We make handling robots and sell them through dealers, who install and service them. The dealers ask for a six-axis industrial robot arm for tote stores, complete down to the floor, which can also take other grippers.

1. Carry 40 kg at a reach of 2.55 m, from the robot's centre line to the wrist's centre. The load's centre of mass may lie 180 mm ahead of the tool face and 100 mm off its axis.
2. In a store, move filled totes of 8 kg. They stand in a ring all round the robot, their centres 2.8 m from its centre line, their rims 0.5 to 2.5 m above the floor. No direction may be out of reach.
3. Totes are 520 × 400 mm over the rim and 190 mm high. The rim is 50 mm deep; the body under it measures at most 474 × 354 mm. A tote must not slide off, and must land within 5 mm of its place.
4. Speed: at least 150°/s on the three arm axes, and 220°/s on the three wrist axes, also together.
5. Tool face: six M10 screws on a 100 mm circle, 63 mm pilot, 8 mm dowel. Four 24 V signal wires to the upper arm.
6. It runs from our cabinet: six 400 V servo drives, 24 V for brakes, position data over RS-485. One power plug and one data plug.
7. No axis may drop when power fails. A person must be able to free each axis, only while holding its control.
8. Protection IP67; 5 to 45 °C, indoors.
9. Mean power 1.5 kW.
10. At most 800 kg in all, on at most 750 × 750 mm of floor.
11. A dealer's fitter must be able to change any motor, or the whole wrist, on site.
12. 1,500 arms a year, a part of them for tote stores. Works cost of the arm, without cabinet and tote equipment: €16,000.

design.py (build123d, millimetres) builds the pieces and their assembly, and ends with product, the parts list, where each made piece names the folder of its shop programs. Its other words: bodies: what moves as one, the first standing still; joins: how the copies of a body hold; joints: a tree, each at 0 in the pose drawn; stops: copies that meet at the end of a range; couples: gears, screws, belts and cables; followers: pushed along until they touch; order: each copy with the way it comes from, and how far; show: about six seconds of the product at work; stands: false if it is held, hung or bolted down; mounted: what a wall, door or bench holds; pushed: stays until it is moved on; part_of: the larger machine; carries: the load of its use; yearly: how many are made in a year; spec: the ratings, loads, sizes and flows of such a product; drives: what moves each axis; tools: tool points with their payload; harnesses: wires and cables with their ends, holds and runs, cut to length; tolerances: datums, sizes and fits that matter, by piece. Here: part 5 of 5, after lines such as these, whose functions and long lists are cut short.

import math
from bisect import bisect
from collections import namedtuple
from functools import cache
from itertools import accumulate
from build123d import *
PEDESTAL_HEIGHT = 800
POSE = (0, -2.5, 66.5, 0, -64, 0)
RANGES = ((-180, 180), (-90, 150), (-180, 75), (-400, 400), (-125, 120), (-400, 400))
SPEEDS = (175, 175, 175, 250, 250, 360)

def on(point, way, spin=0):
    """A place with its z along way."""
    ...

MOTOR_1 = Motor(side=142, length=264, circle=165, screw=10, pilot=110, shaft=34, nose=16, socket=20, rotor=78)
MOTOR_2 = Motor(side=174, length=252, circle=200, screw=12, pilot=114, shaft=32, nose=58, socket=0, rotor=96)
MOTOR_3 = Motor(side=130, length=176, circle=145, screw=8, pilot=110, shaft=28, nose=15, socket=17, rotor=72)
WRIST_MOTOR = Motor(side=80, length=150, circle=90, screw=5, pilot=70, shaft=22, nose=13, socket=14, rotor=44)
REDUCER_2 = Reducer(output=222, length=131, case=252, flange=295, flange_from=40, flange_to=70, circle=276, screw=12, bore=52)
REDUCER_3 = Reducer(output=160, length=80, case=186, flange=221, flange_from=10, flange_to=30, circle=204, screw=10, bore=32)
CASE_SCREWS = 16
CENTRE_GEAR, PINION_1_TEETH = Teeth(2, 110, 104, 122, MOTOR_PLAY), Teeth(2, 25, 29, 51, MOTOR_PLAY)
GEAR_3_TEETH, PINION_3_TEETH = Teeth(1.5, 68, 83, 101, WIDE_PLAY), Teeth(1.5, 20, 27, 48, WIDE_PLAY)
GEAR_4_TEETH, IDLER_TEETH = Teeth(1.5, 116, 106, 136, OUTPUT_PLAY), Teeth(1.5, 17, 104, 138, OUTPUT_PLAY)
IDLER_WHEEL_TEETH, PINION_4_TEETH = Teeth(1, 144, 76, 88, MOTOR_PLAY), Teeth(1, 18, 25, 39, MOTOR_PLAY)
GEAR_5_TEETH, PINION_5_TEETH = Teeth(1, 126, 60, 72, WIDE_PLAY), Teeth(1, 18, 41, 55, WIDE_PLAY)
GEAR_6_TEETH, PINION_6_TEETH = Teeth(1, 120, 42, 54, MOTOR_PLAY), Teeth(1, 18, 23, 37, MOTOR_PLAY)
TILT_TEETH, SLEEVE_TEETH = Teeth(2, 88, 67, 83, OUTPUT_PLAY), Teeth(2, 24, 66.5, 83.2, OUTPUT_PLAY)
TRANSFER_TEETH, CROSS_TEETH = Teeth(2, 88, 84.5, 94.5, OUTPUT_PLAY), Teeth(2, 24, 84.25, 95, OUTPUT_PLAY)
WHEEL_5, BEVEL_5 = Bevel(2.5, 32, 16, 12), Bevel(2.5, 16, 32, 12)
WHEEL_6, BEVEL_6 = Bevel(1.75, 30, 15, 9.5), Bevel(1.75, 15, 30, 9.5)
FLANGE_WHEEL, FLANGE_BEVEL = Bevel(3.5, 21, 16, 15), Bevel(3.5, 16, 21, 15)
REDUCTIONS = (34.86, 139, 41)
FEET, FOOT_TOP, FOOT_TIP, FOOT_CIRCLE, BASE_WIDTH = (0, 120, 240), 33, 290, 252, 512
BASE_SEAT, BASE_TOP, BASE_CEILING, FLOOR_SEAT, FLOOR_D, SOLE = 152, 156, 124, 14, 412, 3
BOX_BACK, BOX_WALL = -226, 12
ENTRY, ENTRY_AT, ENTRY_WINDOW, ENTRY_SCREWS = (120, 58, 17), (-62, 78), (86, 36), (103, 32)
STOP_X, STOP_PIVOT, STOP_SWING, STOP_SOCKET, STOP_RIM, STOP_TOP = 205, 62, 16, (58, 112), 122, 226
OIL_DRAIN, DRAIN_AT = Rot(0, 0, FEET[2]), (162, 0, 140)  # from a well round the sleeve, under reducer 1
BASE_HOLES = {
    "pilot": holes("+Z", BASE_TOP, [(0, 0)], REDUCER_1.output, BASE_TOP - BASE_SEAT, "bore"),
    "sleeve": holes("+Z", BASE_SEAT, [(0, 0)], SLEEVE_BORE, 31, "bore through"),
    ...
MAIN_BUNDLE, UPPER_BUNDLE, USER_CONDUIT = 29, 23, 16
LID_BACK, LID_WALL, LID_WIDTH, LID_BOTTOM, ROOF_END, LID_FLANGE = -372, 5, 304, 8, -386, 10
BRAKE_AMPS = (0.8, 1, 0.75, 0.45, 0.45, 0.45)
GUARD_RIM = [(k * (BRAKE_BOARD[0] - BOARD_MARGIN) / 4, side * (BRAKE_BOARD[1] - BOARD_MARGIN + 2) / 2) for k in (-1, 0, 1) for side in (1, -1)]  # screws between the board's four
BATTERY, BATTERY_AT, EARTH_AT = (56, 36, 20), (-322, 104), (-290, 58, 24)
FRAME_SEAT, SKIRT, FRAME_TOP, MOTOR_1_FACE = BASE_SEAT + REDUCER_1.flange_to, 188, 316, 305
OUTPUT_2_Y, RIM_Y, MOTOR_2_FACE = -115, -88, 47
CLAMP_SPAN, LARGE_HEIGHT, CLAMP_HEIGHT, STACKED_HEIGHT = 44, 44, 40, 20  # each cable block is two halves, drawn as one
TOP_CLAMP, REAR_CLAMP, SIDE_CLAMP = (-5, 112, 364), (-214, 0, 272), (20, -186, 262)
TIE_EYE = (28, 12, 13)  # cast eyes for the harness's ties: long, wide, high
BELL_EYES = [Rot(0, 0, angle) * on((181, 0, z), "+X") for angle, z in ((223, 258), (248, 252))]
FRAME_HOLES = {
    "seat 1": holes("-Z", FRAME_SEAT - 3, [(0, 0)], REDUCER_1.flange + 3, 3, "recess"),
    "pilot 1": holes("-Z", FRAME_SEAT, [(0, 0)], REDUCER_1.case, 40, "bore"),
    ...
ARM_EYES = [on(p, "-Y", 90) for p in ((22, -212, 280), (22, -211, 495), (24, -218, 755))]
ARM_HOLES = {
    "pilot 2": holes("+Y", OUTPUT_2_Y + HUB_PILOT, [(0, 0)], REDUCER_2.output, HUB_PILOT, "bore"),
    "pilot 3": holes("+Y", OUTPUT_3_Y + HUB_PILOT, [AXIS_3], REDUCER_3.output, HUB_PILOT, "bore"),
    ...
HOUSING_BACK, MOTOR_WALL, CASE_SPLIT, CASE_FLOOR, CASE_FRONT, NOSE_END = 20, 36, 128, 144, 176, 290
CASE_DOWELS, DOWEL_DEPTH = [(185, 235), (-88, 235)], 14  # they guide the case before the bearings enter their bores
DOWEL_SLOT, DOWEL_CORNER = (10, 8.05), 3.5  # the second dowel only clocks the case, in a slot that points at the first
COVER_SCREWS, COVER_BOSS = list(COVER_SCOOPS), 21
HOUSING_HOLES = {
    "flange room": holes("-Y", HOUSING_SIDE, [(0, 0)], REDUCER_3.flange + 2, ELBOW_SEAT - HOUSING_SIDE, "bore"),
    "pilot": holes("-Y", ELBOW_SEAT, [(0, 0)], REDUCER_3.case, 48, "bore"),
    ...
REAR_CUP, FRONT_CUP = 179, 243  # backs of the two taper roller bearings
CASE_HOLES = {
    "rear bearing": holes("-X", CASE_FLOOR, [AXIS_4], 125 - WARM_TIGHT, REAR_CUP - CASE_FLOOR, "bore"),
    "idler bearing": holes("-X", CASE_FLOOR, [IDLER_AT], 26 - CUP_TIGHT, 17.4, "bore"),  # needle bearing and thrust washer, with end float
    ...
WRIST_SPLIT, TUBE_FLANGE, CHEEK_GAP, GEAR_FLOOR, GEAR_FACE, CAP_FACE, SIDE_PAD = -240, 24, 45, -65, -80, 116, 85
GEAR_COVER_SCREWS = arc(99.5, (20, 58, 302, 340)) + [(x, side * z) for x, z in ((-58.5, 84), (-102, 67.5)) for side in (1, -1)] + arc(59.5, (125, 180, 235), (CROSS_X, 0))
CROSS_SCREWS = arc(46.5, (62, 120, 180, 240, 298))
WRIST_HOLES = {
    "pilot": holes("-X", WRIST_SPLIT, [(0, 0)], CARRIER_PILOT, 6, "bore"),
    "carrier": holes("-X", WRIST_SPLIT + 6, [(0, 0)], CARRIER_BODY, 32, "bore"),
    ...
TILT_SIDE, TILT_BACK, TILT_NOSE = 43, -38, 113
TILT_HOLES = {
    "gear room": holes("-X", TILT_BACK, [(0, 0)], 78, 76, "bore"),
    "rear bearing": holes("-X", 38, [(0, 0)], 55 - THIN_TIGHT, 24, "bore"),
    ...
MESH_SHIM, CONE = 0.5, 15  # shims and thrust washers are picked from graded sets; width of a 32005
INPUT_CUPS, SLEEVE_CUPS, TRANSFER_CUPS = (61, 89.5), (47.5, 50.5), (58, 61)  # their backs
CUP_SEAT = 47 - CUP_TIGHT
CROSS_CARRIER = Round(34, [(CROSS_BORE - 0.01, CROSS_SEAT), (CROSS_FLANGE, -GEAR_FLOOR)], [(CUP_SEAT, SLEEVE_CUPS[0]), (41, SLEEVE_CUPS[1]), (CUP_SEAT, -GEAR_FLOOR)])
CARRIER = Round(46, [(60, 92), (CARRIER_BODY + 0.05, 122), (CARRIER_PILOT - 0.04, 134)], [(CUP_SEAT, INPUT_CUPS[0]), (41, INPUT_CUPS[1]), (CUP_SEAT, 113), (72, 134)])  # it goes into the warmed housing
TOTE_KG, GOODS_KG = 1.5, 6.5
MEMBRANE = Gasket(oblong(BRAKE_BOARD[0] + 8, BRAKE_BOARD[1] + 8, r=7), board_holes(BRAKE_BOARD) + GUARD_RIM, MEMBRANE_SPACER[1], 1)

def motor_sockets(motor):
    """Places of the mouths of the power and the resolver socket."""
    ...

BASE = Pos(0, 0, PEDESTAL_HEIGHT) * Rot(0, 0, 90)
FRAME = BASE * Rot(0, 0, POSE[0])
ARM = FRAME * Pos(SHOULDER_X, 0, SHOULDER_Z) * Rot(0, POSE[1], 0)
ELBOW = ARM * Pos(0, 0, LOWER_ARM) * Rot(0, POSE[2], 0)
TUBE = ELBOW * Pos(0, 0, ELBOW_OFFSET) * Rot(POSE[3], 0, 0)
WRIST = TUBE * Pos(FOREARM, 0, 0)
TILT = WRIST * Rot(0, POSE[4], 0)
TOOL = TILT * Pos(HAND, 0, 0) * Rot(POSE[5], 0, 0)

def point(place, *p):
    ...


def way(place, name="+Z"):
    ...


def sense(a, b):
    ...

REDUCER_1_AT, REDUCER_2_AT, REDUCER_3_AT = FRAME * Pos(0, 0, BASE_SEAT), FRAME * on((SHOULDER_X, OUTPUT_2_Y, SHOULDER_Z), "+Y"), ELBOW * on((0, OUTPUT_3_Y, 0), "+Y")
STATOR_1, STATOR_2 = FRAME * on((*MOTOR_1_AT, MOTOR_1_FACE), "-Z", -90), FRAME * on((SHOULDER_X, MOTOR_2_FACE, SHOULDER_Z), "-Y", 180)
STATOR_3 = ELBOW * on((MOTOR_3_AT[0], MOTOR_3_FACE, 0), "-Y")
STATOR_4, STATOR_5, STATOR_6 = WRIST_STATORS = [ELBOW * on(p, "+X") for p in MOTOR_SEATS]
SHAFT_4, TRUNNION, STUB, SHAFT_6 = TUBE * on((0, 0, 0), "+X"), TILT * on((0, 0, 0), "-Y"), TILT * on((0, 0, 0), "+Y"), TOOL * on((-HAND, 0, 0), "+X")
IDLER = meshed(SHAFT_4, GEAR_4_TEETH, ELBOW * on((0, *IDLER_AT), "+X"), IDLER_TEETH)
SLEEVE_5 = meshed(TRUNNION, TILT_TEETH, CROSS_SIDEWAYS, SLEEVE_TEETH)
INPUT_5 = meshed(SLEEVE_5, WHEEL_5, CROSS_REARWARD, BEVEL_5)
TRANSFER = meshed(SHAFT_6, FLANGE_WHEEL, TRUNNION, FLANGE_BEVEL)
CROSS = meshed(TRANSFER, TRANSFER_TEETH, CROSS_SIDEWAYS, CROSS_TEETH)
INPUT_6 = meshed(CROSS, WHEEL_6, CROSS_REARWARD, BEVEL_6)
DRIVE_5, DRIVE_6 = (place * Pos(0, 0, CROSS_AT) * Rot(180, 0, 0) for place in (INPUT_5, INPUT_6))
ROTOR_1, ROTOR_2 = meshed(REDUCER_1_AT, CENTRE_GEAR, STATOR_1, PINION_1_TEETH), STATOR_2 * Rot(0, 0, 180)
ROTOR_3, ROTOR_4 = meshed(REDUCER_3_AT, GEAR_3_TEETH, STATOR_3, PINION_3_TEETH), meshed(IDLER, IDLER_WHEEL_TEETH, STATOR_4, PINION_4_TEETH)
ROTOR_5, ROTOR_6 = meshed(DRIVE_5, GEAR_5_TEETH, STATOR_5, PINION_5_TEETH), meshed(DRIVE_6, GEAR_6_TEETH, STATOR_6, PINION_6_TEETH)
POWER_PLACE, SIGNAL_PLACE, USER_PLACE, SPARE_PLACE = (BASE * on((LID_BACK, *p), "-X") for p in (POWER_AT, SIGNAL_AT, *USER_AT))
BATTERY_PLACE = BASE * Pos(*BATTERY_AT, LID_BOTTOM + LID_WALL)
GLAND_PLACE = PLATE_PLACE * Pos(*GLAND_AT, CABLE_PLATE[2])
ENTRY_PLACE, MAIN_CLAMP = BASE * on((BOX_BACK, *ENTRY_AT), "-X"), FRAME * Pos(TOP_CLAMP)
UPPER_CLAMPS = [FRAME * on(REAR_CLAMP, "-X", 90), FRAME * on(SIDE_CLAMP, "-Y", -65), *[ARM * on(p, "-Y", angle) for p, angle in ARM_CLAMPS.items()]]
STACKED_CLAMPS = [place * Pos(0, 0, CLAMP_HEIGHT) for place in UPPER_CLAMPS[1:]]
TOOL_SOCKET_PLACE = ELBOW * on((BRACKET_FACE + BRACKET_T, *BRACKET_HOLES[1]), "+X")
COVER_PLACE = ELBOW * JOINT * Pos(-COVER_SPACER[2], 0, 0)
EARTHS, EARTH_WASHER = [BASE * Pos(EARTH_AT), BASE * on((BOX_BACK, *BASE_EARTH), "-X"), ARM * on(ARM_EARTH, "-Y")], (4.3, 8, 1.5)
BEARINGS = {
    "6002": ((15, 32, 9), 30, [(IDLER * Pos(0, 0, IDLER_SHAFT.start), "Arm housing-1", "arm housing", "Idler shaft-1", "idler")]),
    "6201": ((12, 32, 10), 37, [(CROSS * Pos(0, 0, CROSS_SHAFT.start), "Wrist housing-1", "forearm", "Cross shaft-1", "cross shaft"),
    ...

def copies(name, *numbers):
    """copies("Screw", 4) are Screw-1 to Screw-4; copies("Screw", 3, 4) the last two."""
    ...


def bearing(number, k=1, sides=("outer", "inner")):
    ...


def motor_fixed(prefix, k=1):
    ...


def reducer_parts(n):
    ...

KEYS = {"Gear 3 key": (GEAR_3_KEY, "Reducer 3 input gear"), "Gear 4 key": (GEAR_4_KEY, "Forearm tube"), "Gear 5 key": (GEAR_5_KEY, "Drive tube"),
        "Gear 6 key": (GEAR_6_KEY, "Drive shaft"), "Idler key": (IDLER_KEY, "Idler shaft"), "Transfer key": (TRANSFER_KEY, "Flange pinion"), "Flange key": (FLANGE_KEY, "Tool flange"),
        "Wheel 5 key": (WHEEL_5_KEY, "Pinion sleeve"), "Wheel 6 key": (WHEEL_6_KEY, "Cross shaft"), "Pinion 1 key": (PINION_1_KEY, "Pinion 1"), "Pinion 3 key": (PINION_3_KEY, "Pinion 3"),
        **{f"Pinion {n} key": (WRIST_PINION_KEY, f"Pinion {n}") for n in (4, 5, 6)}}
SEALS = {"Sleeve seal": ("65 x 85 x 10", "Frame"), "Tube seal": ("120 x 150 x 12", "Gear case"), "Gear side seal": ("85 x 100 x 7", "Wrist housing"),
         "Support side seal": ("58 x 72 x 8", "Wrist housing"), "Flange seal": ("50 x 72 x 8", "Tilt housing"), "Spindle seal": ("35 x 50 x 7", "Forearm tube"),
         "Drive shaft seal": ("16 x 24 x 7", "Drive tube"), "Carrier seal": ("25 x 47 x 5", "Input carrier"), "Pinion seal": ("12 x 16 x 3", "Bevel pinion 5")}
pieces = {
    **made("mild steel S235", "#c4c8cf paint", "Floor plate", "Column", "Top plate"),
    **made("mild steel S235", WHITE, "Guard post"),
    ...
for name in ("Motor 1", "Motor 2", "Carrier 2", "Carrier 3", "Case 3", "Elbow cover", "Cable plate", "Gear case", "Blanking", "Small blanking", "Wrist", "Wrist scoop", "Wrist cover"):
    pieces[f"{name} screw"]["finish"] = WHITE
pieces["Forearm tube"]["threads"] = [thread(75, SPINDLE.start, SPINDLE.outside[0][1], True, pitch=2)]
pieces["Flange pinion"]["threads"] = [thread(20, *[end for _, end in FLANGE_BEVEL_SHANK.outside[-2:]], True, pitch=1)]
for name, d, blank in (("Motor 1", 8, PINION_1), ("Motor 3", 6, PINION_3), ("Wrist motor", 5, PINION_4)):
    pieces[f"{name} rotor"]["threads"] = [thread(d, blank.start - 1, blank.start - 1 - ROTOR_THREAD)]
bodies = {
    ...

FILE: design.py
    "arm housing": ["Arm housing-1", *reducer_parts(3)[:3], *copies("Case 3 screw", CASE_SCREWS), *copies("Oil plug", 3, 5), *motor_fixed("Motor 3"), *copies("Motor 3 screw", 4),
                    *[c for k in (1, 2, 3) for c in motor_fixed("Wrist motor", k)], *copies("Wrist motor screw", 12), "Elbow cover-1", *copies("Elbow cover screw", len(COVER_SCREWS)),
                    "Cable plate-1", *copies("Cable plate screw", 6), "Cable gland-1", "Gear case-1", *copies("Gear case screw", 8), *copies("Dowel", 2), "User bracket-1",
                    *copies("Bracket screw", 2), "Tool socket-1", "Tool socket nut-1", "Tube seal-1", "Reducer 3 O-ring-1", "Motor O-ring-2", *copies("Wrist motor O-ring", 3),
                    "Cover gasket-1", "Bore circlip 32-1", "Shaft cap-2", "Idler washer-1", "Needle bearing 20-1", *copies("Blanking screw", 2), *copies("Small blanking screw", 3),
                    *copies("Cover spacer", len(COVER_SCREWS))],
    "forearm": ["Forearm tube-1", "Spindle spacer-1", "Gear 4-1", "Gear 4 key-1", "Lock nut-1", "Bore circlip 55-1", "Wrist housing-1", *copies("Wrist screw", 6), *copies("Wrist scoop screw", 2), "Oil plug-6",
                "Small blanking screw-4", "Spindle seal-1", "Carrier seal-1", "Cross carrier-1", *copies("Cross carrier screw", len(CROSS_SCREWS)),
                "Wrist O-ring-1", "Input carrier-1", "Gear side seal-1", "Support side seal-1", "Cheek cap-1", "Wrist cover-1", *copies("Wrist cover screw", len(GEAR_COVER_SCREWS))],
    "hand": ["Tilt housing-1", "Tilt gear-1", *copies("Tilt gear screw", 8), "Support stub-1", *copies("Stub screw", 4), "Tilt shim-1", "Flange seal-1", "Hand cap-1"],
    "flange": ["Tool flange-1", "Flange wheel-1", "Flange key-1", "Shim 30-1", "Flange shim-1", "End washer-1", "End screw-1", "Fork hub-1", "Dowel-3", *copies("Fork screw", 6), "Fork stem-1",
               *copies("Fork bar", 2), *copies("Fork tine", 2), *copies("Tine cap", 2), "Tote-1"],
    "stop pin": ["Stop pin-1"],
    "centre gear": ["Reducer 1 input gear-1"],
    "rotor 1": ["Motor 1 rotor-1", "Pinion 1-1", "Pinion 1 screw-1", "Pinion 1 key-1"],
    "rotor 2": ["Motor 2 rotor-1", "Reducer 2 input gear-1"],
    "gear 3": ["Reducer 3 input gear-1", "Gear 3-1", "Gear 3 key-1"],
    "rotor 3": ["Motor 3 rotor-1", "Pinion 3-1", "Pinion 3 screw-1", "Pinion 3 key-1"],
    **{f"rotor {k + 3}": [f"Wrist motor rotor-{k}", f"Pinion {k + 3}-1", f"Pinion {k + 3} screw-1", f"Pinion {k + 3} key-1"] for k in (1, 2, 3)},
    "idler": ["Idler shaft-1", "Idler wheel-1", "Idler key-1"],
    "drive tube": ["Drive tube-1", "Gear 5-1", "Gear 5 key-1", "Circlip 30-1", "Bevel pinion 5-1", *copies("Shim 25", 2), "Circlip 25-1", *copies("Needle bearing 12", 2), "Drive shaft seal-1", "Pinion seal-1"],
    "pinion sleeve": ["Pinion sleeve-1", "Bevel wheel 5-1", *copies("Wheel 5 key", 2), "Circlip 24-1", "Shim 25-3", "Cone spacer-1", "Needle bearing 15-1"],
    "drive shaft": ["Drive shaft-1", "Gear 6-1", "Gear 6 key-1", "Bevel pinion 6-1", "Thrust washer-1", *copies("Circlip 12", 2), "Guide ring-1"],
    "cross shaft": ["Cross shaft-1", "Bevel wheel 6-1", "Wheel 6 key-1", *copies("Cross shaft washer", 2)],
    "transfer gear": ["Flange pinion-1", "Transfer gear-1", "Transfer key-1", "Shim 25-4", "Cone spacer-2", "Pinion nut-1"],
}
joins = [
    *[[a, b, "weld"] for a, b in (("Column-1", "Floor plate-1"), ("Top plate-1", "Column-1"), ("Guard post-1", "Top plate-1"), ("Fork stem-1", "Fork hub-1"), ("Fork bar-1", "Fork stem-1"))],  # MIG fillets
    *[[tine, bar, "weld"] for tine in copies("Fork tine", 2) for bar in copies("Fork bar", 2)],
    *[[cap, tine, "weld"] for cap, tine in zip(copies("Tine cap", 2), copies("Fork tine", 2))],
    # Keys, pins, seals and caps are drawn size on size, without the oversize that holds them
    *[[f"{name}-1", f"{seat}-1", "press"] for name, (_, seat) in (KEYS | SEALS).items()],
    *[[a, b, "press"] for a, b in (
        ("Guide pin-1", "Top plate-1"), ("Guide pin-2", "Top plate-1"), ("Stop pivot-1", "Base-1"), ("Dowel-1", "Arm housing-1"), ("Dowel-2", "Arm housing-1"), ("Dowel-3", "Tool flange-1"),
        ("Cheek cap-1", "Wrist housing-1"), ("Hand cap-1", "Tilt housing-1"), ("Needle bearing 12-1", "Bevel pinion 5-1"), ("Needle bearing 12-2", "Bevel pinion 5-1"),
        ("Needle bearing 15-1", "Pinion sleeve-1"), ("Needle bearing 20-1", "Gear case-1"), ("Needle bearing 25-1", "Reducer 3 carrier-1"),
        ("Shaft cap-1", "Reducer 3 carrier-1"), ("Shaft cap-2", "Arm housing-1"), ("Wheel 5 key-2", "Pinion sleeve-1"))],
    *[[f"{hub}-1", f"{seat}-1", "press"] for hub, seat in (
        ("Gear 3", "Reducer 3 input gear"), ("Gear 4", "Forearm tube"), ("Gear 5", "Drive tube"), ("Gear 6", "Drive shaft"), ("Idler wheel", "Idler shaft"), ("Bevel wheel 5", "Pinion sleeve"),
        ("Bevel wheel 6", "Cross shaft"), ("Transfer gear", "Flange pinion"), ("Flange wheel", "Tool flange"), ("Input carrier", "Wrist housing"))],
    *[[f"{kind} plug-1", f"{kind} socket-1", "press"] for kind in ("Power", "Signal")],  # pushed on, then locked by a lever and by a coupling nut
    *[[bush, "Cable sleeve-1", "press"] for bush in copies("Cable grommet", 2)],
    *[[clip, seat, "snap"] for clip, seat in (
        ("Circlip 12-1", "Bevel pinion 6-1"), ("Circlip 25-1", "Bevel pinion 5-1"), ("Circlip 30-1", "Drive tube-1"), ("Bore circlip 55-1", "Forearm tube-1"),
        ("Circlip 12-2", "Drive shaft-1"), ("Circlip 24-1", "Pinion sleeve-1"), ("Bore circlip 32-1", "Arm housing-1"), ("Guide ring-1", "Drive shaft-1"))],
    *[["Tote-1", tine, "rests"] for tine in copies("Fork tine", 2)],
]
for number, (_, _, uses) in BEARINGS.items():
    for k, (_, *seats) in enumerate(uses, 1):
        for copy, seat, body in zip(bearing(number, k), seats[::2], seats[1::2]):
            bodies[body].append(copy)
            joins.append([copy, seat, "press"])  # the outer rings of deep-groove bearings are pushed into H7 bores, and held by shoulders and clips

LINKS = ["base", "frame", "lower arm", "arm housing", "forearm", "hand", "flange"]
AXES = [FRAME * Pos(0, 0, FRAME_SEAT), REDUCER_2_AT * Pos(0, 0, REDUCER_2.length / 2), REDUCER_3_AT * Pos(0, 0, REDUCER_3.length / 2), SHAFT_4 * Pos(0, 0, FRONT_CUP), STUB, SHAFT_6]
SHAFTS = {  # what each runs in, and its place
    "centre gear": ("frame", REDUCER_1_AT), "rotor 1": ("frame", ROTOR_1), "rotor 2": ("frame", REDUCER_2_AT), "gear 3": ("arm housing", REDUCER_3_AT),
    "rotor 3": ("arm housing", ROTOR_3), "idler": ("arm housing", IDLER), "rotor 4": ("arm housing", ROTOR_4), "pinion sleeve": ("forearm", SLEEVE_5),
    "drive tube": ("forearm", INPUT_5), "rotor 5": ("arm housing", ROTOR_5), "transfer gear": ("hand", TRANSFER), "cross shaft": ("pinion sleeve", CROSS),
    "drive shaft": ("drive tube", INPUT_6), "rotor 6": ("arm housing", ROTOR_6)}
TURNS = {**{f"axis {k + 1}": place for k, place in enumerate(AXES)}, **{name: place for name, (_, place) in SHAFTS.items()}}


def hinge(name, carrier, body, place, **more):
    return {"name": name, "type": "hinge", "on": carrier, "moves": body, "at": point(place), "axis": way(place), **more}


def gear_pair(follows, small, small_teeth, drive, large, large_teeth):
    return {"follows": follows, "drive": drive, "ratio": sense(TURNS[drive], TURNS[follows]) * large_teeth.count / small_teeth.count, "between": [f"{small}-1", f"{large}-1"]}


joints = [
    *[hinge(f"axis {k + 1}", LINKS[k], LINKS[k + 1], AXES[k], range=[end - POSE[k] for end in RANGES[k]]) for k in range(6)],
    *[hinge(name, carrier, name, place) for name, (carrier, place) in SHAFTS.items()],
    hinge("stop pin", "base", "stop pin", BASE * on((STOP_X, 0, STOP_PIVOT), "+X"), range=[-STOP_SWING, STOP_SWING], holds_by="load"),  # it lies to the side that the frame last pushed it; drawn upright
]
couples = [
    *[{"follows": shaft, "drive": f"axis {n}", "ratio": ratio, "between": [f"Reducer {n} input gear-1", f"Reducer {n} carrier-1"], "unit": True}
      for n, shaft, ratio in ((1, "centre gear", -REDUCTIONS[0]), (2, "rotor 2", REDUCTIONS[1]), (3, "gear 3", -REDUCTIONS[2]))],
    gear_pair("rotor 1", "Pinion 1", PINION_1_TEETH, "centre gear", "Reducer 1 input gear", CENTRE_GEAR),
    gear_pair("rotor 3", "Pinion 3", PINION_3_TEETH, "gear 3", "Gear 3", GEAR_3_TEETH),
    gear_pair("idler", "Idler shaft", IDLER_TEETH, "axis 4", "Gear 4", GEAR_4_TEETH),
    gear_pair("rotor 4", "Pinion 4", PINION_4_TEETH, "idler", "Idler wheel", IDLER_WHEEL_TEETH),
    gear_pair("pinion sleeve", "Pinion sleeve", SLEEVE_TEETH, "axis 5", "Tilt gear", TILT_TEETH),
    gear_pair("drive tube", "Bevel pinion 5", BEVEL_5, "pinion sleeve", "Bevel wheel 5", WHEEL_5),
    gear_pair("rotor 5", "Pinion 5", PINION_5_TEETH, "drive tube", "Gear 5", GEAR_5_TEETH),
    gear_pair("transfer gear", "Flange pinion", FLANGE_BEVEL, "axis 6", "Flange wheel", FLANGE_WHEEL),
    gear_pair("cross shaft", "Cross shaft", CROSS_TEETH, "transfer gear", "Transfer gear", TRANSFER_TEETH),
    gear_pair("drive shaft", "Bevel pinion 6", BEVEL_6, "cross shaft", "Bevel wheel 6", WHEEL_6),
    gear_pair("rotor 6", "Pinion 6", PINION_6_TEETH, "drive shaft", "Gear 6", GEAR_6_TEETH),
]
MOTORS = [("Motor 1", 1), ("Motor 2", 1), ("Motor 3", 1), ("Wrist motor", 1), ("Wrist motor", 2), ("Wrist motor", 3)]
TORQUES = ((1900, 4900), (3300, 8800), (1180, 3000), (180, 450), (165, 400), (100, 220))
drives = [{"joint": f"axis {n + 1}", "by": [f"{motor} stator-{k}", f"{motor} rotor-{k}"], "rated": TORQUES[n][0], "peak": TORQUES[n][1], "speed": SPEEDS[n], "brake": True}
          for n, (motor, k) in enumerate(MOTORS)]
# The wrist is a differential: motor 5 also turns with axis 4, and motor 6 with axes 4 and 5. Each couple and "with" names only one axis
drives[4]["with"], drives[5]["with"] = "axis 4", "axis 5"


# ---------------------------------------------------------------- order of assembly
def put(what, place=None, side="+Z", travel=60):
    step = {"put": [what] if isinstance(what, str) else what}
    return step if place is None else {**step, "from": way(place, side), "travel": travel}


def led(what, place, *moves):
    return {"put": [what] if isinstance(what, str) else what, "path": [way(place, move) for move in moves]}


def group(name, *steps):
    return {"group": name, "steps": list(steps)}


def motor_group(n):
    (motor, k), (rotor, _, bolt, _) = MOTORS[n - 1], bodies[f"rotor {n}"]
    place, seal = TURNS[f"rotor {n}"], f"Wrist motor O-ring-{k}" if n > 3 else f"Motor O-ring-{(n + 1) // 2}"
    return group(f"motor {n}", put(motor_fixed(motor, k) + [rotor]), put(f"@pinion {n}", place), put(bolt, place, travel=80), put(seal, place, travel=90))


def clamp_steps(k):
    copy, place = ["Large cable clamp-1", *copies("Cable clamp", 4)][k], [MAIN_CLAMP, *UPPER_CLAMPS][k]
    if k > 1:
        return put(copy, place, travel=20), put(f"Stacked clamp-{k - 1}", place, travel=20), put(copies("Long clamp screw", 2 * k - 3, 2 * k - 2), place, travel=72)
    return put(copy, place, travel=20), put(copies("Clamp screw", 2 * k + 1, 2 * k + 2), place, travel=52)


order = [
    put("Floor plate-1"), put("Column-1", BASE), put("Top plate-1", BASE), put("Guard post-1", BASE), put(copies("Guide pin", 2), BASE),
    *[group(f"pinion {n}", put(f"Pinion {n}-1"), put(f"Pinion {n} key-1", TURNS[f"rotor {n}"], "+X")) for n in (1, 3, 4, 5, 6)],
    *[motor_group(n) for n in (1, 3, 4, 5, 6)],
    group("motor 2", put(motor_fixed("Motor 2") + ["Motor 2 rotor-1"]), put("Motor 2 O-ring-1", STATOR_2, travel=90)),
    *[group(f"reducer {n}", put(reducer_parts(n)), put(f"Reducer {n} O-ring-1", place, travel=100)) for n, place in ((1, REDUCER_1_AT), (2, REDUCER_2_AT))],
    group("turntable", put("Frame-1"), put("Sleeve seal-1", FRAME, "-Z", 130), put("@reducer 1", FRAME, "-Z", 130), put(copies("Case 1 screw", CASE_SCREWS), FRAME, "-Z"),
          put(copies("Oil plug", 2) + ["Filler plug-1"], FRAME, "+Y", 30), put("Oil plug-7", FRAME, travel=30)),
    group("foot", put("Base-1"), put("Stop pin-1", BASE), put("Stop pivot-1", BASE, "+X", 80), put("Base O-ring-1", BASE), put("@turntable", BASE, travel=120), put(copies("Carrier 1 screw", 9), BASE, "-Z", 200),
          put("Sleeve O-ring-1", BASE, "-Z", 150), put("Cable sleeve-1", BASE, "-Z", 330), put(copies("Sleeve screw", 3), BASE, "-Z", 150), put("Cable grommet-1", BASE, travel=22),
          put("Cable grommet-2", BASE, "-Z", 150), put("Drain plug-1", BASE * OIL_DRAIN, "+X"),
          put("Base floor-1", BASE, "-Z", 80), put(copies("Base floor screw", 6), BASE, "-Z"), put("Earth washer-2", BASE, "-X", 90), put("Earth screw-2", BASE, "-X", 90)),
    put("@foot", BASE, travel=200),
    *[led(f"{name}-{k + 1}", BASE * Rot(0, 0, FEET[k // 2]), (0, 0, 62), (0, -20 if k % 2 else 26, 0), (150, 0, 0)) for name in ("Foot washer", "Foot bolt") for k in range(6)],
    put("Foot screw-1", BASE), put("@motor 1", FRAME, travel=80), put(copies("Motor 1 screw", 4), FRAME, travel=300),
    put("@reducer 2", FRAME, "-Y", 200), put(copies("Case 2 screw", CASE_SCREWS), FRAME, "-Y", 100),
    put("@motor 2", FRAME, "+Y", 80), put(copies("Motor 2 screw", 4), FRAME, "+Y", 320),
    group("lower arm", put("Lower arm-1"), put(copies("Shoulder damper", 2) + copies("Elbow damper", 2), ARM, "+Y"), put(copies("Damper screw", 4), ARM, "+Y", 80),
          put("Front buffer-1", ARM, "+X"), put("Damper screw-5", ARM, "+X")),
    put("@lower arm", ARM, "-Y", 100), put(copies("Carrier 2 screw", 9), ARM, "-Y", 160),

    group("drive tube", put("Drive tube-1"), put("Spindle seal-1", TUBE, "-X", 80), put(bearing("6006"), TUBE, "-X")),
    group("idler", put("Idler shaft-1"), put("Idler key-1", IDLER, "+X"), put("Idler wheel-1", IDLER, "-Z", 90), put(bearing("6002"), IDLER, "-Z")),
    group("drive shaft", put("Drive shaft-1"), put("Guide ring-1", TUBE, "+X")),

    group("gear case", put("Gear case-1"), put("Idler washer-1", TUBE, "-X"), put("Needle bearing 20-1", TUBE, "-X"), put(bearing("32018"), TUBE, "+X"), put("Tube seal-1", TUBE, "+X"),
          put("Forearm tube-1", TUBE, "+X", 220), put("Spindle spacer-1", TUBE, "-X", 100), put(bearing("32016"), TUBE, "-X", 100), led("Gear 4 key-1", SHAFT_4, (12, 0, 0), (0, 0, -70)),
          put("Gear 4-1", TUBE, "-X", 70), put("Lock nut-1", TUBE, "-X"), put("@drive tube", TUBE, "-X", 1000), put("Bore circlip 55-1", TUBE, "-X"), put("@idler", TUBE, "-X", 120),
          led("Gear 5 key-1", DRIVE_5, (4, 0, 0), (0, 0, -45)), put("Gear 5-1", TUBE, "-X", 80), put("Circlip 30-1", TUBE, "-X"), put("@drive shaft", TUBE, "-X", 1000),
          put("Drive shaft seal-1", TUBE, "-X"), led("Gear 6 key-1", DRIVE_6, (4, 0, 0), (0, 0, -45)), put("Gear 6-1", TUBE, "-X")),
    group("user bracket", put("User bracket-1"), put("Tool socket-1", ELBOW, "+X"), put("Tool socket nut-1", ELBOW, "-X")),
    # An anvil backs the input gear through the carrier's open centre while wheel and bearing are pressed on; a cap then closes it
    group("reducer 3", put(reducer_parts(3)), put("Needle bearing 25-1", REDUCER_3_AT), put("Gear 3 key-1", REDUCER_3_AT, "+X"), put("Gear 3-1", REDUCER_3_AT), put(bearing("6004"), REDUCER_3_AT),
          put("Shaft cap-1", REDUCER_3_AT, "-Z"), put("Reducer 3 O-ring-1", REDUCER_3_AT, travel=100)),
    group("upper arm", put("Arm housing-1"), put(copies("Dowel", 2), ELBOW, "+X"),
          put("@gear case", ELBOW, "+X", 120), put(copies("Gear case screw", 8) + copies("Blanking screw", 2), ELBOW, "+X", 80), put("@user bracket", ELBOW, "-Z", 120), put(copies("Bracket screw", 2), ELBOW, "+X", 20),
          *[put(part, ELBOW, "-X", 220) for part in (bearing("6201", 2), "Circlip 12-2", "Bore circlip 32-1", "Shaft cap-2")],
          put("@reducer 3", ELBOW, "-Y", 120), put(copies("Case 3 screw", CASE_SCREWS), ELBOW, "-Y"),
          led("@motor 3", ELBOW, (0, 52, 0), (-200, 0, 0)), put(copies("Motor 3 screw", 4), ELBOW, "+Y", 240),
          *[put(f"@motor {n}", ELBOW, "-X", 240) for n in (4, 5, 6)], put(copies("Wrist motor screw", 12), ELBOW, "-X", 200),
          put(copies("Oil plug", 3, 4), ELBOW, "+Y"), put("Oil plug-5", ELBOW, "+X", 30), put("Cable plate-1", ELBOW, "+X"),
          put(copies("Cable plate screw", 6) + copies("Small blanking screw", 3), ELBOW, "+X"), put("Cable gland-1", ELBOW, "+X")),
    put("@upper arm", ELBOW, "+Y", 80), put(copies("Carrier 3 screw", 9), ARM, "-Y", 160),

    group("tool flange", put("Tool flange-1"), put("Dowel-3", TOOL, "+X")),
    group("hand", put("Tilt housing-1"), put(bearing("32008"), TILT, "+X"), put("Flange seal-1", TILT, "+X"), put("@tool flange", TILT, "+X", 110), put(bearing("32006"), TILT, "-X", 110),
          put("Shim 30-1", TILT, "-X", 100), led("Flange key-1", SHAFT_6, (6, 0, 0), (0, 0, -90)), put("Flange wheel-1", TILT, "-X", 100), put("Flange shim-1", TILT, "-X", 70),
          put("End washer-1", TILT, "-X", 70), put("End screw-1", TILT, "-X", 90), put("Hand cap-1", TILT, "-X")),
    group("tilt gear", put("Tilt gear-1"), put(bearing("71818"), WRIST, "+Y"), put(bearing("32005", 5), TRANSFER, "-Z"), put("Shim 25-4", TRANSFER, "-Z"), put("Flange pinion-1", TRANSFER, "-Z", 80),
          put("Cone spacer-2", TRANSFER), put(bearing("32005", 6), TRANSFER), led("Transfer key-1", TRANSFER, (5, 0, 0), (0, 0, 40)), put("Transfer gear-1", TRANSFER), put("Pinion nut-1", TRANSFER)),
    group("cross stage", put("Pinion sleeve-1"), put("Needle bearing 15-1", SLEEVE_5), put(bearing("32005", 4), SLEEVE_5, "-Z"), put("Cone spacer-1", SLEEVE_5, "-Z"), put("Cross carrier-1", SLEEVE_5, "-Z"),
          put(bearing("32005", 3), SLEEVE_5, "-Z"), put("Shim 25-3", SLEEVE_5, "-Z"), put("Wheel 5 key-1", SLEEVE_5, "+X"), put("Wheel 5 key-2", SLEEVE_5, "-X"),
          put("Bevel wheel 5-1", SLEEVE_5, "-Z"), put("Circlip 24-1", SLEEVE_5, "-Z"), put("Cross shaft washer-2", CROSS), put("Cross shaft-1", CROSS, travel=130),
          put("Cross shaft washer-1", CROSS, "-Z"), put("Wheel 6 key-1", CROSS, "+X"), put("Bevel wheel 6-1", CROSS, "-Z"), put(bearing("6201"), CROSS, "-Z")),
    group("wrist input", put("Bevel pinion 5-1"), put("Needle bearing 12-1", INPUT_5, "-Z"), put("Needle bearing 12-2", INPUT_5), put("Shim 25-1", INPUT_5, travel=110), put(bearing("32005", 1), INPUT_5, travel=110),
          put("Input carrier-1", INPUT_5, travel=110), put(bearing("32005", 2), INPUT_5), put("Shim 25-2", INPUT_5), put("Circlip 25-1", INPUT_5), put("Carrier seal-1", INPUT_5),
          put("Thrust washer-1", INPUT_6, "-Z"), put("Bevel pinion 6-1", INPUT_6, "-Z", 160), put("Pinion seal-1", INPUT_5), put("Circlip 12-1", INPUT_6)),
    group("support", put("Support stub-1"), put("Tilt shim-1", WRIST, "-Y"), put(bearing("71812"), WRIST, "-Y")),
    # The wrist housing is warmed, so that the outer rings of axis 5 slide in and no force goes through their balls
    group("wrist", put("Wrist housing-1"), put("Gear side seal-1", WRIST, "-Y"), put("Support side seal-1", WRIST, "+Y", 80),
          put("@cross stage", WRIST, "-Y", 130), put(copies("Cross carrier screw", len(CROSS_SCREWS)), WRIST, "-Y"),
          put("@hand", TILT, "+X", 170), put("@tilt gear", WRIST, "-Y", 80), put(copies("Tilt gear screw", 8), WRIST, "-Y", 80),
          put("@support", WRIST, "+Y", 90), put(copies("Stub screw", 4), WRIST, "+Y", 90), put("Cheek cap-1", WRIST, "+Y"),
          put("Wrist cover-1", WRIST, "-Y"), put(copies("Wrist cover screw", len(GEAR_COVER_SCREWS)), WRIST, "-Y"), put("@wrist input", WRIST, "-X", 130), put("Wrist O-ring-1", WRIST, "-X"), put(["Oil plug-6", "Small blanking screw-4"], WRIST, "+Y")),
    put("@wrist", WRIST, "+X"), led(copies("Wrist screw", 4), WRIST, (-42, 0, 0), (0, -80, 0)), led(copies("Wrist screw", 5, 6), WRIST, (-42, 0, 0), (0, 80, 0)),
    led(copies("Wrist scoop screw", 2), WRIST, (42, 0, 0), (0, 50, 30)),

    # The five oil spaces are now leak-tested and filled
    put("Earth washer-3", ARM, "-Y"), put("Earth screw-3", ARM, "-Y"), put("Cable entry-1", BASE, "-X"), put(copies("Entry screw", 4), BASE, "-X"),
    *[step for k in range(5) for step in clamp_steps(k)],
    put("Hatch gasket-1", BASE, "-X"), put(copies("Lid spacer", 5, 8), BASE, "-X"), put("Base hatch-1", BASE, "-X"), put(copies("Hatch screw", 4), BASE, "-X"),
    group("lid", put("Connector lid-1"), put("Power socket-1", BASE, "-X"), put(copies("Socket screw", 4), BASE, "-X"), put(["Signal socket-1", "User socket-1", "Port cap-1"], BASE, "-X"),
          put(copies("Standoff", 8), BASE, "+X", 110), put("Button membrane-1", BASE, "-X"), put(copies("Membrane spacer", len(MEMBRANE.at)), BASE, "-X"), put("Button guard-1", BASE, "-X"),
          put(copies("Sealing washer", 4) + copies("Sealing washer", 9, 14), BASE, "-X"), put(copies("Guard screw", 4) + copies("Guard rim screw", len(GUARD_RIM)), BASE, "-X"),
          put(copies("Sealing washer", 5, 8), BASE, "-Z"), put(copies("Standoff screw", 4), BASE, "-Z"),
          led("Measurement board-1", BASE, (0, 0, 4), (110, 0, 0)), led(copies("Board screw", 5, 8), BASE, (0, 0, 32), (110, 0, 0)), put("Battery-1", BASE, "+X", 110),
          put("Earth washer-1", BASE, "+X"), led(copies("Battery screw", 2) + ["Earth screw-1"], BASE, (0, 0, 32), (110, 0, 0)), put("Brake release board-1", BASE, "+X", 110), put(copies("Board screw", 4), BASE, "+X", 110)),
    put("Lid gasket-1", BASE, "-X"), put(copies("Lid spacer", 4), BASE, "-X"), put("@lid", BASE, "-X"), put(copies("Lid screw", 4), BASE, "-X", 130),
    *[put(part, COVER_PLACE, "-X", 240) for part in ("Cover gasket-1", copies("Cover spacer", len(COVER_SCREWS)), "Elbow cover-1", copies("Elbow cover screw", len(COVER_SCREWS)))],
    put(["Power plug-1", "Signal plug-1"], BASE, "-X"),
    group("fork", put("Fork hub-1"), put("Fork stem-1", TOOL, "+X"), put("Fork bar-1", TOOL, "+X"), put("Fork tine-1", TOOL, "+Y"), put("Fork bar-2", TOOL, "-Y"), put("Fork tine-2", TOOL, "-Y"),
          put(copies("Tine cap", 2), TOOL, "+X")),
    put("@fork", TOOL, "+X"), led(copies("Fork screw", 4), TOOL, (32, 0, 0), (0, 0, 90)), led(copies("Fork screw", 5, 6), TOOL, (32, 0, 0), (0, 0, -90)),
    put("Tote-1", TOOL, travel=200),
]


# Position zones of the bores that set a mesh. A spur mesh would bind 0.137 short of its centre distance, those of gears 3 and 5 at 0.165. At worst, positions, fits and
# 0.05 of run-out from the quench take 0.131 from the wrist's output meshes and 0.15 from gear 3; positions, dowels and the motor's pilot take 0.148 from gear 5.
OUTPUT_CENTRES, MOTOR_CENTRES = 0.045, 0.06
ELBOW_CENTRES, CUP_CENTRES = 0.07, 0.03  # the bores of axis 3 lie far from the housing's datums; cups in their carriers


def fits(table, seat, outputs=(), motors=(), elbow=(), pilots=(), more=()):
    """Bores that set a mesh are held in position; they are H7, or lie evenly about their size where that is tight. Other pilots are H8. The datums are the seat and the first two bores."""
    size = lambda d: "H7" if d == round(d) else "JS7" if d > 50 else "JS6"
    bands = {name: {"size": size(table[name].d), "position": zone} for names, zone in ((outputs, OUTPUT_CENTRES), (motors, MOTOR_CENTRES), (elbow, ELBOW_CENTRES)) for name in names} | dict.fromkeys(pilots, {"size": "H8"})
    inside = lambda h, p, r=0: point(on(p, h.way), r, 0, -(0.25 if "through" in h.kind else 0.75) * h.depth)
    datums = [seat, *[inside(table[name], table[name].at[0], table[name].d / 2) for name in bands][:2]]
    return {"general": "ISO 2768-mK", "datums": datums, "features": [*[{"at": inside(table[name], p), "d": table[name].d, **band} for name, band in bands.items() for p in table[name].at], *more]}


def carrier_fits(carrier, body, cups):
    """The cups' seats run true to the step that sits in the wrist housing."""
    (d, shoulder), (collar, _) = carrier.outside[body:body + 2]
    seats = [{"at": (CUP_SEAT / 2, 0, z), "size": "JS7", "position": CUP_CENTRES} for z in (cups[0] - CONE / 2, cups[1] + CONE / 2)]
    return {"general": "ISO 2768-mK", "datums": [((d + collar) / 4, 0, shoulder), (d / 2, 0, shoulder - 10)], "features": [{"at": (d / 2, 0, shoulder - 10), "size": "js6"}, *seats]}


SLOT_FLANKS = [{"at": (CASE_SPLIT + DOWEL_DEPTH / 2, CASE_DOWELS[1][0], CASE_DOWELS[1][1] + side * DOWEL_SLOT[1] / 2), "place": 0.025} for side in (1, -1)]
tolerances = {
    "Base": fits(BASE_HOLES, (60, 0, BASE_SEAT), pilots=["pilot"]),
    "Frame": fits(FRAME_HOLES, (160, 0, FRAME_SEAT), motors=["pilot 1", "motor 1 pilot", "pilot 2", "motor 2 pilot"]),
    "Lower arm": fits(ARM_HOLES, (40, OUTPUT_2_Y, 0), pilots=["pilot 2", "pilot 3"]),
    "Arm housing": fits(HOUSING_HOLES, (CASE_SPLIT, 60, 328), ["idler bearing", "dowels"], ["shaft bearing", "motor pilots"], ["pilot", "input bearing", "motor 3 pilot"]),
    "Gear case": fits(CASE_HOLES, (CASE_SPLIT, 60, 328), ["rear bearing", "dowel", "front bearing", "idler bearing"], more=SLOT_FLANKS),
    "Wrist housing": fits(WRIST_HOLES, (100, GEAR_FACE, 0), ["tilt bearing", "cross carrier", "support bearing", "cross bearing", "carrier"], pilots=["pilot"]),
    "Tilt housing": fits(TILT_HOLES, (36, -TILT_SIDE, 0), ["trunnion", "front bearing", "rear bearing", "stub"]),
    "Cross carrier": carrier_fits(CROSS_CARRIER, 0, SLEEVE_CUPS),
    "Input carrier": carrier_fits(CARRIER, 1, INPUT_CUPS),
}

# ---------------------------------------------------------------- wiring
# The controller stands in a cabinet of its own, with the six servo drivers, the fuses and the stop circuit. At a stop (category 1)
# the drivers brake the arm, RELEASE opens, the springs close all brakes, and the contactors then cut the drivers.
#   U, V, W of axes 1 to 6   drivers, 400 V, 9 / 12 / 5.5 / 2.5 / 2.5 / 2.5 A   power cable, power socket, fine-stranded cores to each motor
#   +24V and RELEASE         brake supply and contactor, 24 V, 4 A              power socket, brake release board, a 2-core cable to each brake
#   +24V and RS-485          axis computer, 24 V, 0.2 A                         signal cable, signal socket, measurement board
#   EXC, SIN, COS            measurement board, 4 V rms at 10 kHz               three twisted pairs in a screen to each resolver
#   VBAT                     battery, 3.6 V                                     keeps the turn counts while the controller is off
#   USER1 to USER4           the cell's I/O, 24 V, 0.5 A                        user socket, arm harness, user cable, tool socket on the upper arm
#   PE                       the power socket's leading contact                 a crimped star point, to lid, base, lower arm and each motor
MOTOR_CORES, MOTOR_AMPS = (2.5, 2.5, 1, 0.75, 0.75, 0.75), (9, 12, 5.5, 2.5, 2.5, 2.5)
SIGNALS = (("+24V", "red"), ("GND", "blue"), ("RS485_A", "white"), ("RS485_B", "green"))
USER_JOINT = FRAME * Pos(-110, -216, 250) * Rot(0, 0, -18)  # inline plug pair beside the bell


def via(place, *points):
    return [point(place, *p) for p in points]


def covered(cover, *run):
    return {"via": list(run), "cover": cover}


def breakout(place, at, along):
    return {"at": point(place, *at), "along": way(place, along)}


def clamped(copy, place, height=CLAMP_HEIGHT):
    return {"by": copy, **breakout(place, (0, 0, height / 2), "+Y")}


def tied(copy, place):
    return {"tie": copy, **breakout(place, (0, 0, TIE_EYE[2] + UPPER_BUNDLE / 2 + 0.5), "+X")}


def lid_socket(copy, by, place, depth):
    return {"on": "Connector lid-1", "drawn": copy, "by": by, "at": point(place, 0, 0, -depth), "out": way(place, "-Z"), "amps": 16}


def motor_ends(n):
    (name, k), motor, place = MOTORS[n - 1], (MOTOR_1, MOTOR_2, MOTOR_3, *[WRIST_MOTOR] * 3)[n - 1], (STATOR_1, STATOR_2, STATOR_3, *WRIST_STATORS)[n - 1]
    plugs = ("M23 6", "M17 8") if n < 3 else ("Mini-Fit 2x3", "Micro-Fit 2x4")
    return {f"{kind} {n}": {"on": f"{name} stator-{k}", "by": plug, "at": point(place * mouth), "out": way(place * mouth), "row": way(place * mouth, "+X"),
                            "keyed": f"label {n}, and its length"} for kind, plug, mouth in zip(("motor", "resolver"), plugs, motor_sockets(motor))}


def motor_pins(n):
    """U, V, W, PE and the brake's two; an M23 plug's third contact leads."""
    return "126345" if n < 3 else "123456"


def motor_wires(n):
    size, pins = f"{MOTOR_CORES[n - 1]} mm2", motor_pins(n)
    phases = [[f"{phase}{n}", f"power.{3 * n - 2 + k}", f"motor {n}.{pins[k]}", f"{size} {colour} flex 600 V", MOTOR_AMPS[n - 1]] for k, (phase, colour) in enumerate(zip("UVW", ("black", "brown", "grey")))]
    return [*phases, ["PE", "star.1", f"motor {n}.{pins[3]}", f"{size} green-yellow flex 600 V"]]


def axis_cables(n):
    nets = (f"EXC{n}", f"SIN{n}", f"COS{n}", "SCREEN", "GND", f"SIN{n}_RETURN", f"COS{n}_RETURN")
    windings = zip(nets, (1, 2, 3, 4, 13, 14, 15), ("white", "green", "grey", "screen", "brown", "yellow", "pink"))
    return [{"kind": "2x0.34 robot cable", "from": "brakes", "to": f"motor {n}",
             "cores": [[f"BRAKE{n}", str(n), motor_pins(n)[4], "red", BRAKE_AMPS[n - 1]], ["GND", str(n + 6), motor_pins(n)[5], "blue", BRAKE_AMPS[n - 1]]]},
            {"kind": "6x0.14 screened robot cable", "from": "main resolvers" if n < 4 else "wrist resolvers", "to": f"resolver {n}",
             "cores": [[net, str(4 * ((n - 1) % 3) + pin), str(k), colour, 0.02] for k, (net, pin, colour) in enumerate(windings, 1)]}]


def user_cable(start, end):
    return {"kind": "4x0.25 screened robot cable", "from": start, "to": end,
            "cores": [[f"USER{k}", str(k), str(k), colour, 0.5] for k, colour in enumerate(("brown", "white", "blue", "black"), 1)]}


def elbow_runs(n, *lengths):
    """From under motor 3, up behind the motors to their two plugs."""
    spots = {name: (ELBOW.inverse() * Pos(end["at"])).position for name, end in motor_ends(n).items()}
    lead = lambda y: [(-128, (y + 80) / 2, -78), (-156, 0.7 * y + 28, -35)] if y > 0 else [(-128, 55 + y / 2, -78), *[(-160, 45 + y / 2, z) for z in (-35, 80)]]  # past the cover's notch
    power, resolver = (["elbow", length, *via(ELBOW, *lead(p.Y)), name] for (name, p), length in zip(spots.items(), lengths))
    return covered("braid", *power), resolver


def floor_cable(name, plug, by, place, exit, kind, d, amps, length):
    y, z = tuple((BASE.inverse() * place).position)[1:]
    return {"name": name, "ends": {"plug": {"on": plug.replace("plug", "socket"), "drawn": plug, "by": by, "at": point(place, 0, 0, exit), "out": way(place), "amps": 16},
                                   "cabinet": {"by": "open", "at": point(BASE, -820, 80 + y / 5, d / 2 + 1 - PEDESTAL_HEIGHT), "out": way(BASE, "+X")}},
            "runs": [["plug", length, *via(BASE, (-560, y, z - 30), (-610, 30 + y / 2, -200), (-640, 60 + y / 4, -640)), "cabinet"]],
            "cables": [{"kind": kind, "d": d, "from": "plug", "to": "cabinet", "amps": amps}]}


harnesses = [
    {"name": "Arm harness", "after": "Long clamp screw-6",  # the cable blocks, grommet and gland close only once it lies in them
     "ends": {"power": lid_socket("Power socket-1", "heavy-duty 32", POWER_PLACE, 14),
              "user": lid_socket("User socket-1", "M23 4", USER_PLACE, 9),
              "user joint": {"by": "M12 4", "mates": "User cable.joint", "body": "frame", "at": point(USER_JOINT), "out": way(USER_JOINT, "-X"), "fitted_in_place": True},
              "earth": {"on": "Earth screw-1", "by": "ring M4", "at": point(EARTHS[0]), "out": way(BASE, "-X"), "row": way(EARTHS[0])},
              "base earth": {"on": "Earth screw-2", "by": "ring M4", "at": point(EARTHS[1]), "out": way(BASE, "-Y"), "row": way(EARTHS[1])},
              "arm earth": {"on": "Earth screw-3", "by": "ring M4", "at": point(EARTHS[2]), "out": way(ARM), "row": way(EARTHS[2])},
              "star": {"by": "splice", **breakout(BASE, (-250, 20, 48), "+Y")},
              "brake supply": {"board": "Brake release board-1", "ref": "J1"},
              "brakes": {"board": "Brake release board-1", "ref": "J2"},
              "main resolvers": {"board": "Measurement board-1", "ref": "J2", "keyed": "label 1-3"},
              "wrist resolvers": {"board": "Measurement board-1", "ref": "J3", "keyed": "label 4-6"},
              **{name: end for n in range(1, 7) for name, end in motor_ends(n).items()}},
     "holds": {"box": breakout(BASE, (BOX_BACK - ENTRY[2] - 12.5, *ENTRY_AT), "+X"),
               "base": {"by": "Cable entry-1", **breakout(ENTRY_PLACE, (0, 0, ENTRY[2] / 2), "-Z")}, "top": clamped("Large cable clamp-1", MAIN_CLAMP, LARGE_HEIGHT),
               **{f"bell tie {k}": tied("Frame-1", FRAME * place) for k, place in enumerate(BELL_EYES, 1)},
               **{f"arm tie {k}": tied("Lower arm-1", ARM * place) for k, place in enumerate(ARM_EYES, 1)},
               "frame": breakout(FRAME, (TOP_CLAMP[0], 150, TOP_CLAMP[2] + CLAMP_HEIGHT / 2), "+Y"),
               "bell": breakout(FRAME, (-230, -42, 269), (0.2, -1, -0.1)),
               **{name: clamped(f"Cable clamp-{k}", place) for k, (name, place) in enumerate(zip(("rear", "side", "arm low", "arm high"), UPPER_CLAMPS), 1)},
               "gland": {"by": "Cable gland-1", **breakout(GLAND_PLACE, (0, 0, 7), "+Z")},
               "elbow": breakout(ELBOW, (-50, 75, -88), "-X")},
     # Each branch to the lid lies in a loop, so that the lid comes off far enough for a hand.
     "runs": [covered("ties", "power", 365, *via(BASE, (-315, 32, 56), (-275, 75, 70), (-290, 85, 110), (-315, 20, 112), (-300, -45, 90)), "box"),
              ["user", 335, *via(BASE, (-300, 108, 96), (-262, 85, 110), (-280, 10, 135), (-300, -45, 105)), "box"],
              ["earth", 290, *via(BASE, (-335, 60, 32), (-335, 85, 70), (-300, 50, 85), (-295, -35, 70)), "box"],
              ["base earth", 155, *via(BASE, (-240, -80, 125), (-280, -85, 100)), "box"],
              ["star", 115, *via(BASE, (-280, -30, 55)), "box"],
              covered("braid", "brake supply", 310, *via(BASE, (-280, 110, 145), (-250, 60, 150), (-290, -30, 130)), "box"),
              covered("ties", "brakes", 325, *via(BASE, (-290, 30, 148), (-255, -20, 148), (-280, -90, 140), (-305, -85, 100)), "box"),
              ["main resolvers", 310, *via(BASE, (-300, -80, 100), (-325, -105, 135), (-345, -85, 100), (-310, -65, 78)), "box"],
              ["wrist resolvers", 275, *via(BASE, (-298, -20, 100), (-322, -25, 140), (-345, -50, 105), (-310, -60, 80)), "box"],
              ["box", 21, "base"],
              # The cables lie in a greased PUR sleeve, which takes the wear, in a loop round the drum that winds and unwinds with axis 1.
              covered("sleeve", "base", 1180, *via(BASE, (-130, -85, 60), (-30, -140, 40), (80, -125, 32), (140, -40, 30), (120, 70, 30), (45, 100, 34), (-5, 50, 62), (0, 2, 125), (0, 0, 300), (-2, 30, 365)),
                      "top", 38, "frame"),
              covered("sleeve", "frame", 325, *via(FRAME, (-40, 220, 405), (-105, 220, 480), (-118, 175, 534)), "motor 1"),
              ["frame", 375, *via(FRAME, (-55, 230, 395), (-135, 225, 470), (-152, 170, 534)), "resolver 1"],
              covered("sleeve", "frame", 265, *via(FRAME, (-10, 230, 395), (-60, 264, 435), (-32, 267, 476)), "motor 2"),
              ["frame", 330, *via(FRAME, (-15, 240, 395), (-75, 272, 450), (-30, 268, 508)), "resolver 2"],
              covered("sleeve", "frame", 440, *via(FRAME, (-45, 205, 370), (-140, 195, 320), (-215, 110, 280)), "rear",
                      43, "bell", 128, "bell tie 1", 94, "bell tie 2", 102, "side",  # tied up over the stop pin
                      540, *via(FRAME, (150, -245, 325), (230, -265, 430)), "arm low",  # loop for axis 2
                      153, "arm tie 1", 216, "arm tie 2", 261, "arm tie 3", 195, *via(ARM, (12, -250, 890)), "arm high",
                      920, *via(ARM, (130, -270, 1025), (280, -255, 1010), (270, -180, 890), (140, -65, 830), (55, 30, 860)), "gland"),  # loop for axis 3
              ["arm earth", 125, "arm tie 1"],
              covered("braid", "gland", 182, *via(ELBOW, (30, 56, -72)), "elbow"),
              ["bell", 205, *via(FRAME, (-212, -140, 256)), "user joint"],
              *elbow_runs(3, 195, 215), *elbow_runs(4, 365, 355), *elbow_runs(5, 440, 455), *elbow_runs(6, 295, 305)],
     "wires": [*[wire for n in range(1, 7) for wire in motor_wires(n)],
               ["+24V", "power.25", "brake supply.1", "0.75 mm2 red", 4], ["RELEASE", "power.26", "brake supply.2", "0.75 mm2 orange", 4],
               ["GND", "power.27", "brake supply.3", "0.75 mm2 blue", 2], ["GND", "power.28", "brake supply.4", "0.75 mm2 blue", 2],
               ["PE", "power.PE", "star.1", "2.5 mm2 green-yellow flex"], *[["PE", "star.1", f"{end}.1", "2.5 mm2 green-yellow flex"] for end in ("earth", "base earth", "arm earth")]],
     "cables": [*[cable for n in range(1, 7) for cable in axis_cables(n)], user_cable("user", "user joint")]},
    {"name": "User cable", "after": "Long clamp screw-6",  # its spare length hangs beside the pedestal
     "ends": {"joint": {"by": "M12 4", "mates": "Arm harness.user joint", "body": "frame", "at": point(USER_JOINT), "out": way(USER_JOINT, "+X"), "fitted_in_place": True},
              "tool": {"on": "Tool socket-1", "by": "M12 4", "at": point(TOOL_SOCKET_PLACE, 0, 0, 14), "out": way(TOOL_SOCKET_PLACE), "fitted_in_place": True}},
     "holds": {name: clamped(f"Stacked clamp-{k}", place, STACKED_HEIGHT) for k, (name, place) in enumerate(zip(("side", "arm low", "arm high"), STACKED_CLAMPS), 1)},
     "runs": [covered("conduit 12", "joint", 100, "side",
                      2200, *via(FRAME, (85, -255, 255), (115, -315, 70), (90, -315, -200), (90, -305, -500), (160, -315, -570), (235, -365, -470), (240, -355, 75), (210, -300, 390)), "arm low",
                      822, *via(ARM, (22, -260, 280), (24, -258, 560), (22, -266, 800), (12, -278, 890)), "arm high",
                      850, *via(ARM, (140, -298, 1020), (290, -280, 975), (250, -200, 825), (130, -125, 758)), "tool")],
     "cables": [user_cable("joint", "tool")]},
    {"name": "Signal lead", "after": "Board screw-1",
     "ends": {"socket": lid_socket("Signal socket-1", "M23 6", SIGNAL_PLACE, 9), "board": {"board": "Measurement board-1", "ref": "J1"}},
     "runs": [covered("twisted", "socket", 70, "board")],
     "wires": [[net, f"socket.{k}", f"board.{k}", f"AWG24 {colour}", 0.2] for k, (net, colour) in enumerate(SIGNALS, 1)]},
    {"name": "Battery lead", "after": "Board screw-1",
     "ends": {"battery": {"on": "Battery-1", "by": "lead", "at": point(BATTERY_PLACE, -22, -BATTERY[1] / 2, 8), "out": way(BATTERY_PLACE, "-Y"), "row": way(BATTERY_PLACE, "+X")},
              "board": {"board": "Measurement board-1", "ref": "J4"}},
     "holds": {"floor": {"by": "tape", "on": "Connector lid-1", **breakout(BASE, (-352, 55, LID_BOTTOM + LID_WALL + 1.5), "-Y")}},
     "runs": [covered("twisted", "battery", 35, "floor", 75, *via(BASE, (-350, 38, 28), (-345, 15, 45)), "board")],
     "wires": [["VBAT", "battery.1", "board.1", "AWG24 red", 0.01], ["GND", "battery.2", "board.2", "AWG24 black", 0.01]]},
    floor_cable("Power cable", "Power plug-1", "heavy-duty 32", POWER_PLACE, 98, "grey 30-core screened cable", 24, max(MOTOR_AMPS), 1040),
    floor_cable("Signal cable", "Signal plug-1", "M23 6", SIGNAL_PLACE, 64, "grey screened data cable", 8, 0.2, 1130),
]

product = {
    "name": "Six-axis industrial robot arm, 40 kg, with a fork for totes of 8 kg",
    "yearly": 1500,  # of the robot; an integrator builds pedestal and fork, in smaller numbers
    "pieces": pieces,
    "bodies": bodies,
    "joins": joins,
    "joints": joints,
    "couples": couples,
    "followers": [{"joint": "stop pin", "between": ["Stop pin-1", "Frame-1"], "pushed": True}],
    "stops": [{"joint": "stop pin", "at": side * STOP_SWING, "between": ["Stop pin-1", "Base-1"]} for side in (1, -1)],
    "drives": drives,
    "tools": [{"on": "Tool flange-1", "at": point(TOOL), "payload_kg": 40}],
    "carries": [{"on": ["Tote-1"], "newtons": round(9.81 * GOODS_KG)}],
    "harnesses": harnesses,
    "order": order,
    "tolerances": tolerances,
    "show": [{"move": {"axis 2": 20, "axis 3": -30, "axis 5": 10}, "seconds": 1.2},
             {"move": {"axis 1": 100, "axis 2": 12, "axis 3": -62, "axis 5": 50}, "seconds": 1.6},
             {"move": {"axis 4": 35, "axis 6": -34}, "seconds": 0.8},
             {"move": {"axis 1": -85, "axis 2": 30, "axis 3": -45, "axis 4": 0, "axis 5": 15, "axis 6": 0}, "seconds": 2.2},
             {"move": {"axis 1": 0, "axis 2": 0, "axis 3": 0, "axis 5": 0}, "seconds": 1.4}],
    "stands": False,
    "mounted": ["Floor plate-1"],
    "part_of": "tote storage cell",
    "spec": {"grams": 696000, "watts": 1500, "ip": 67, "mates": [["Tool flange-1", "PCD 100"]]},
}
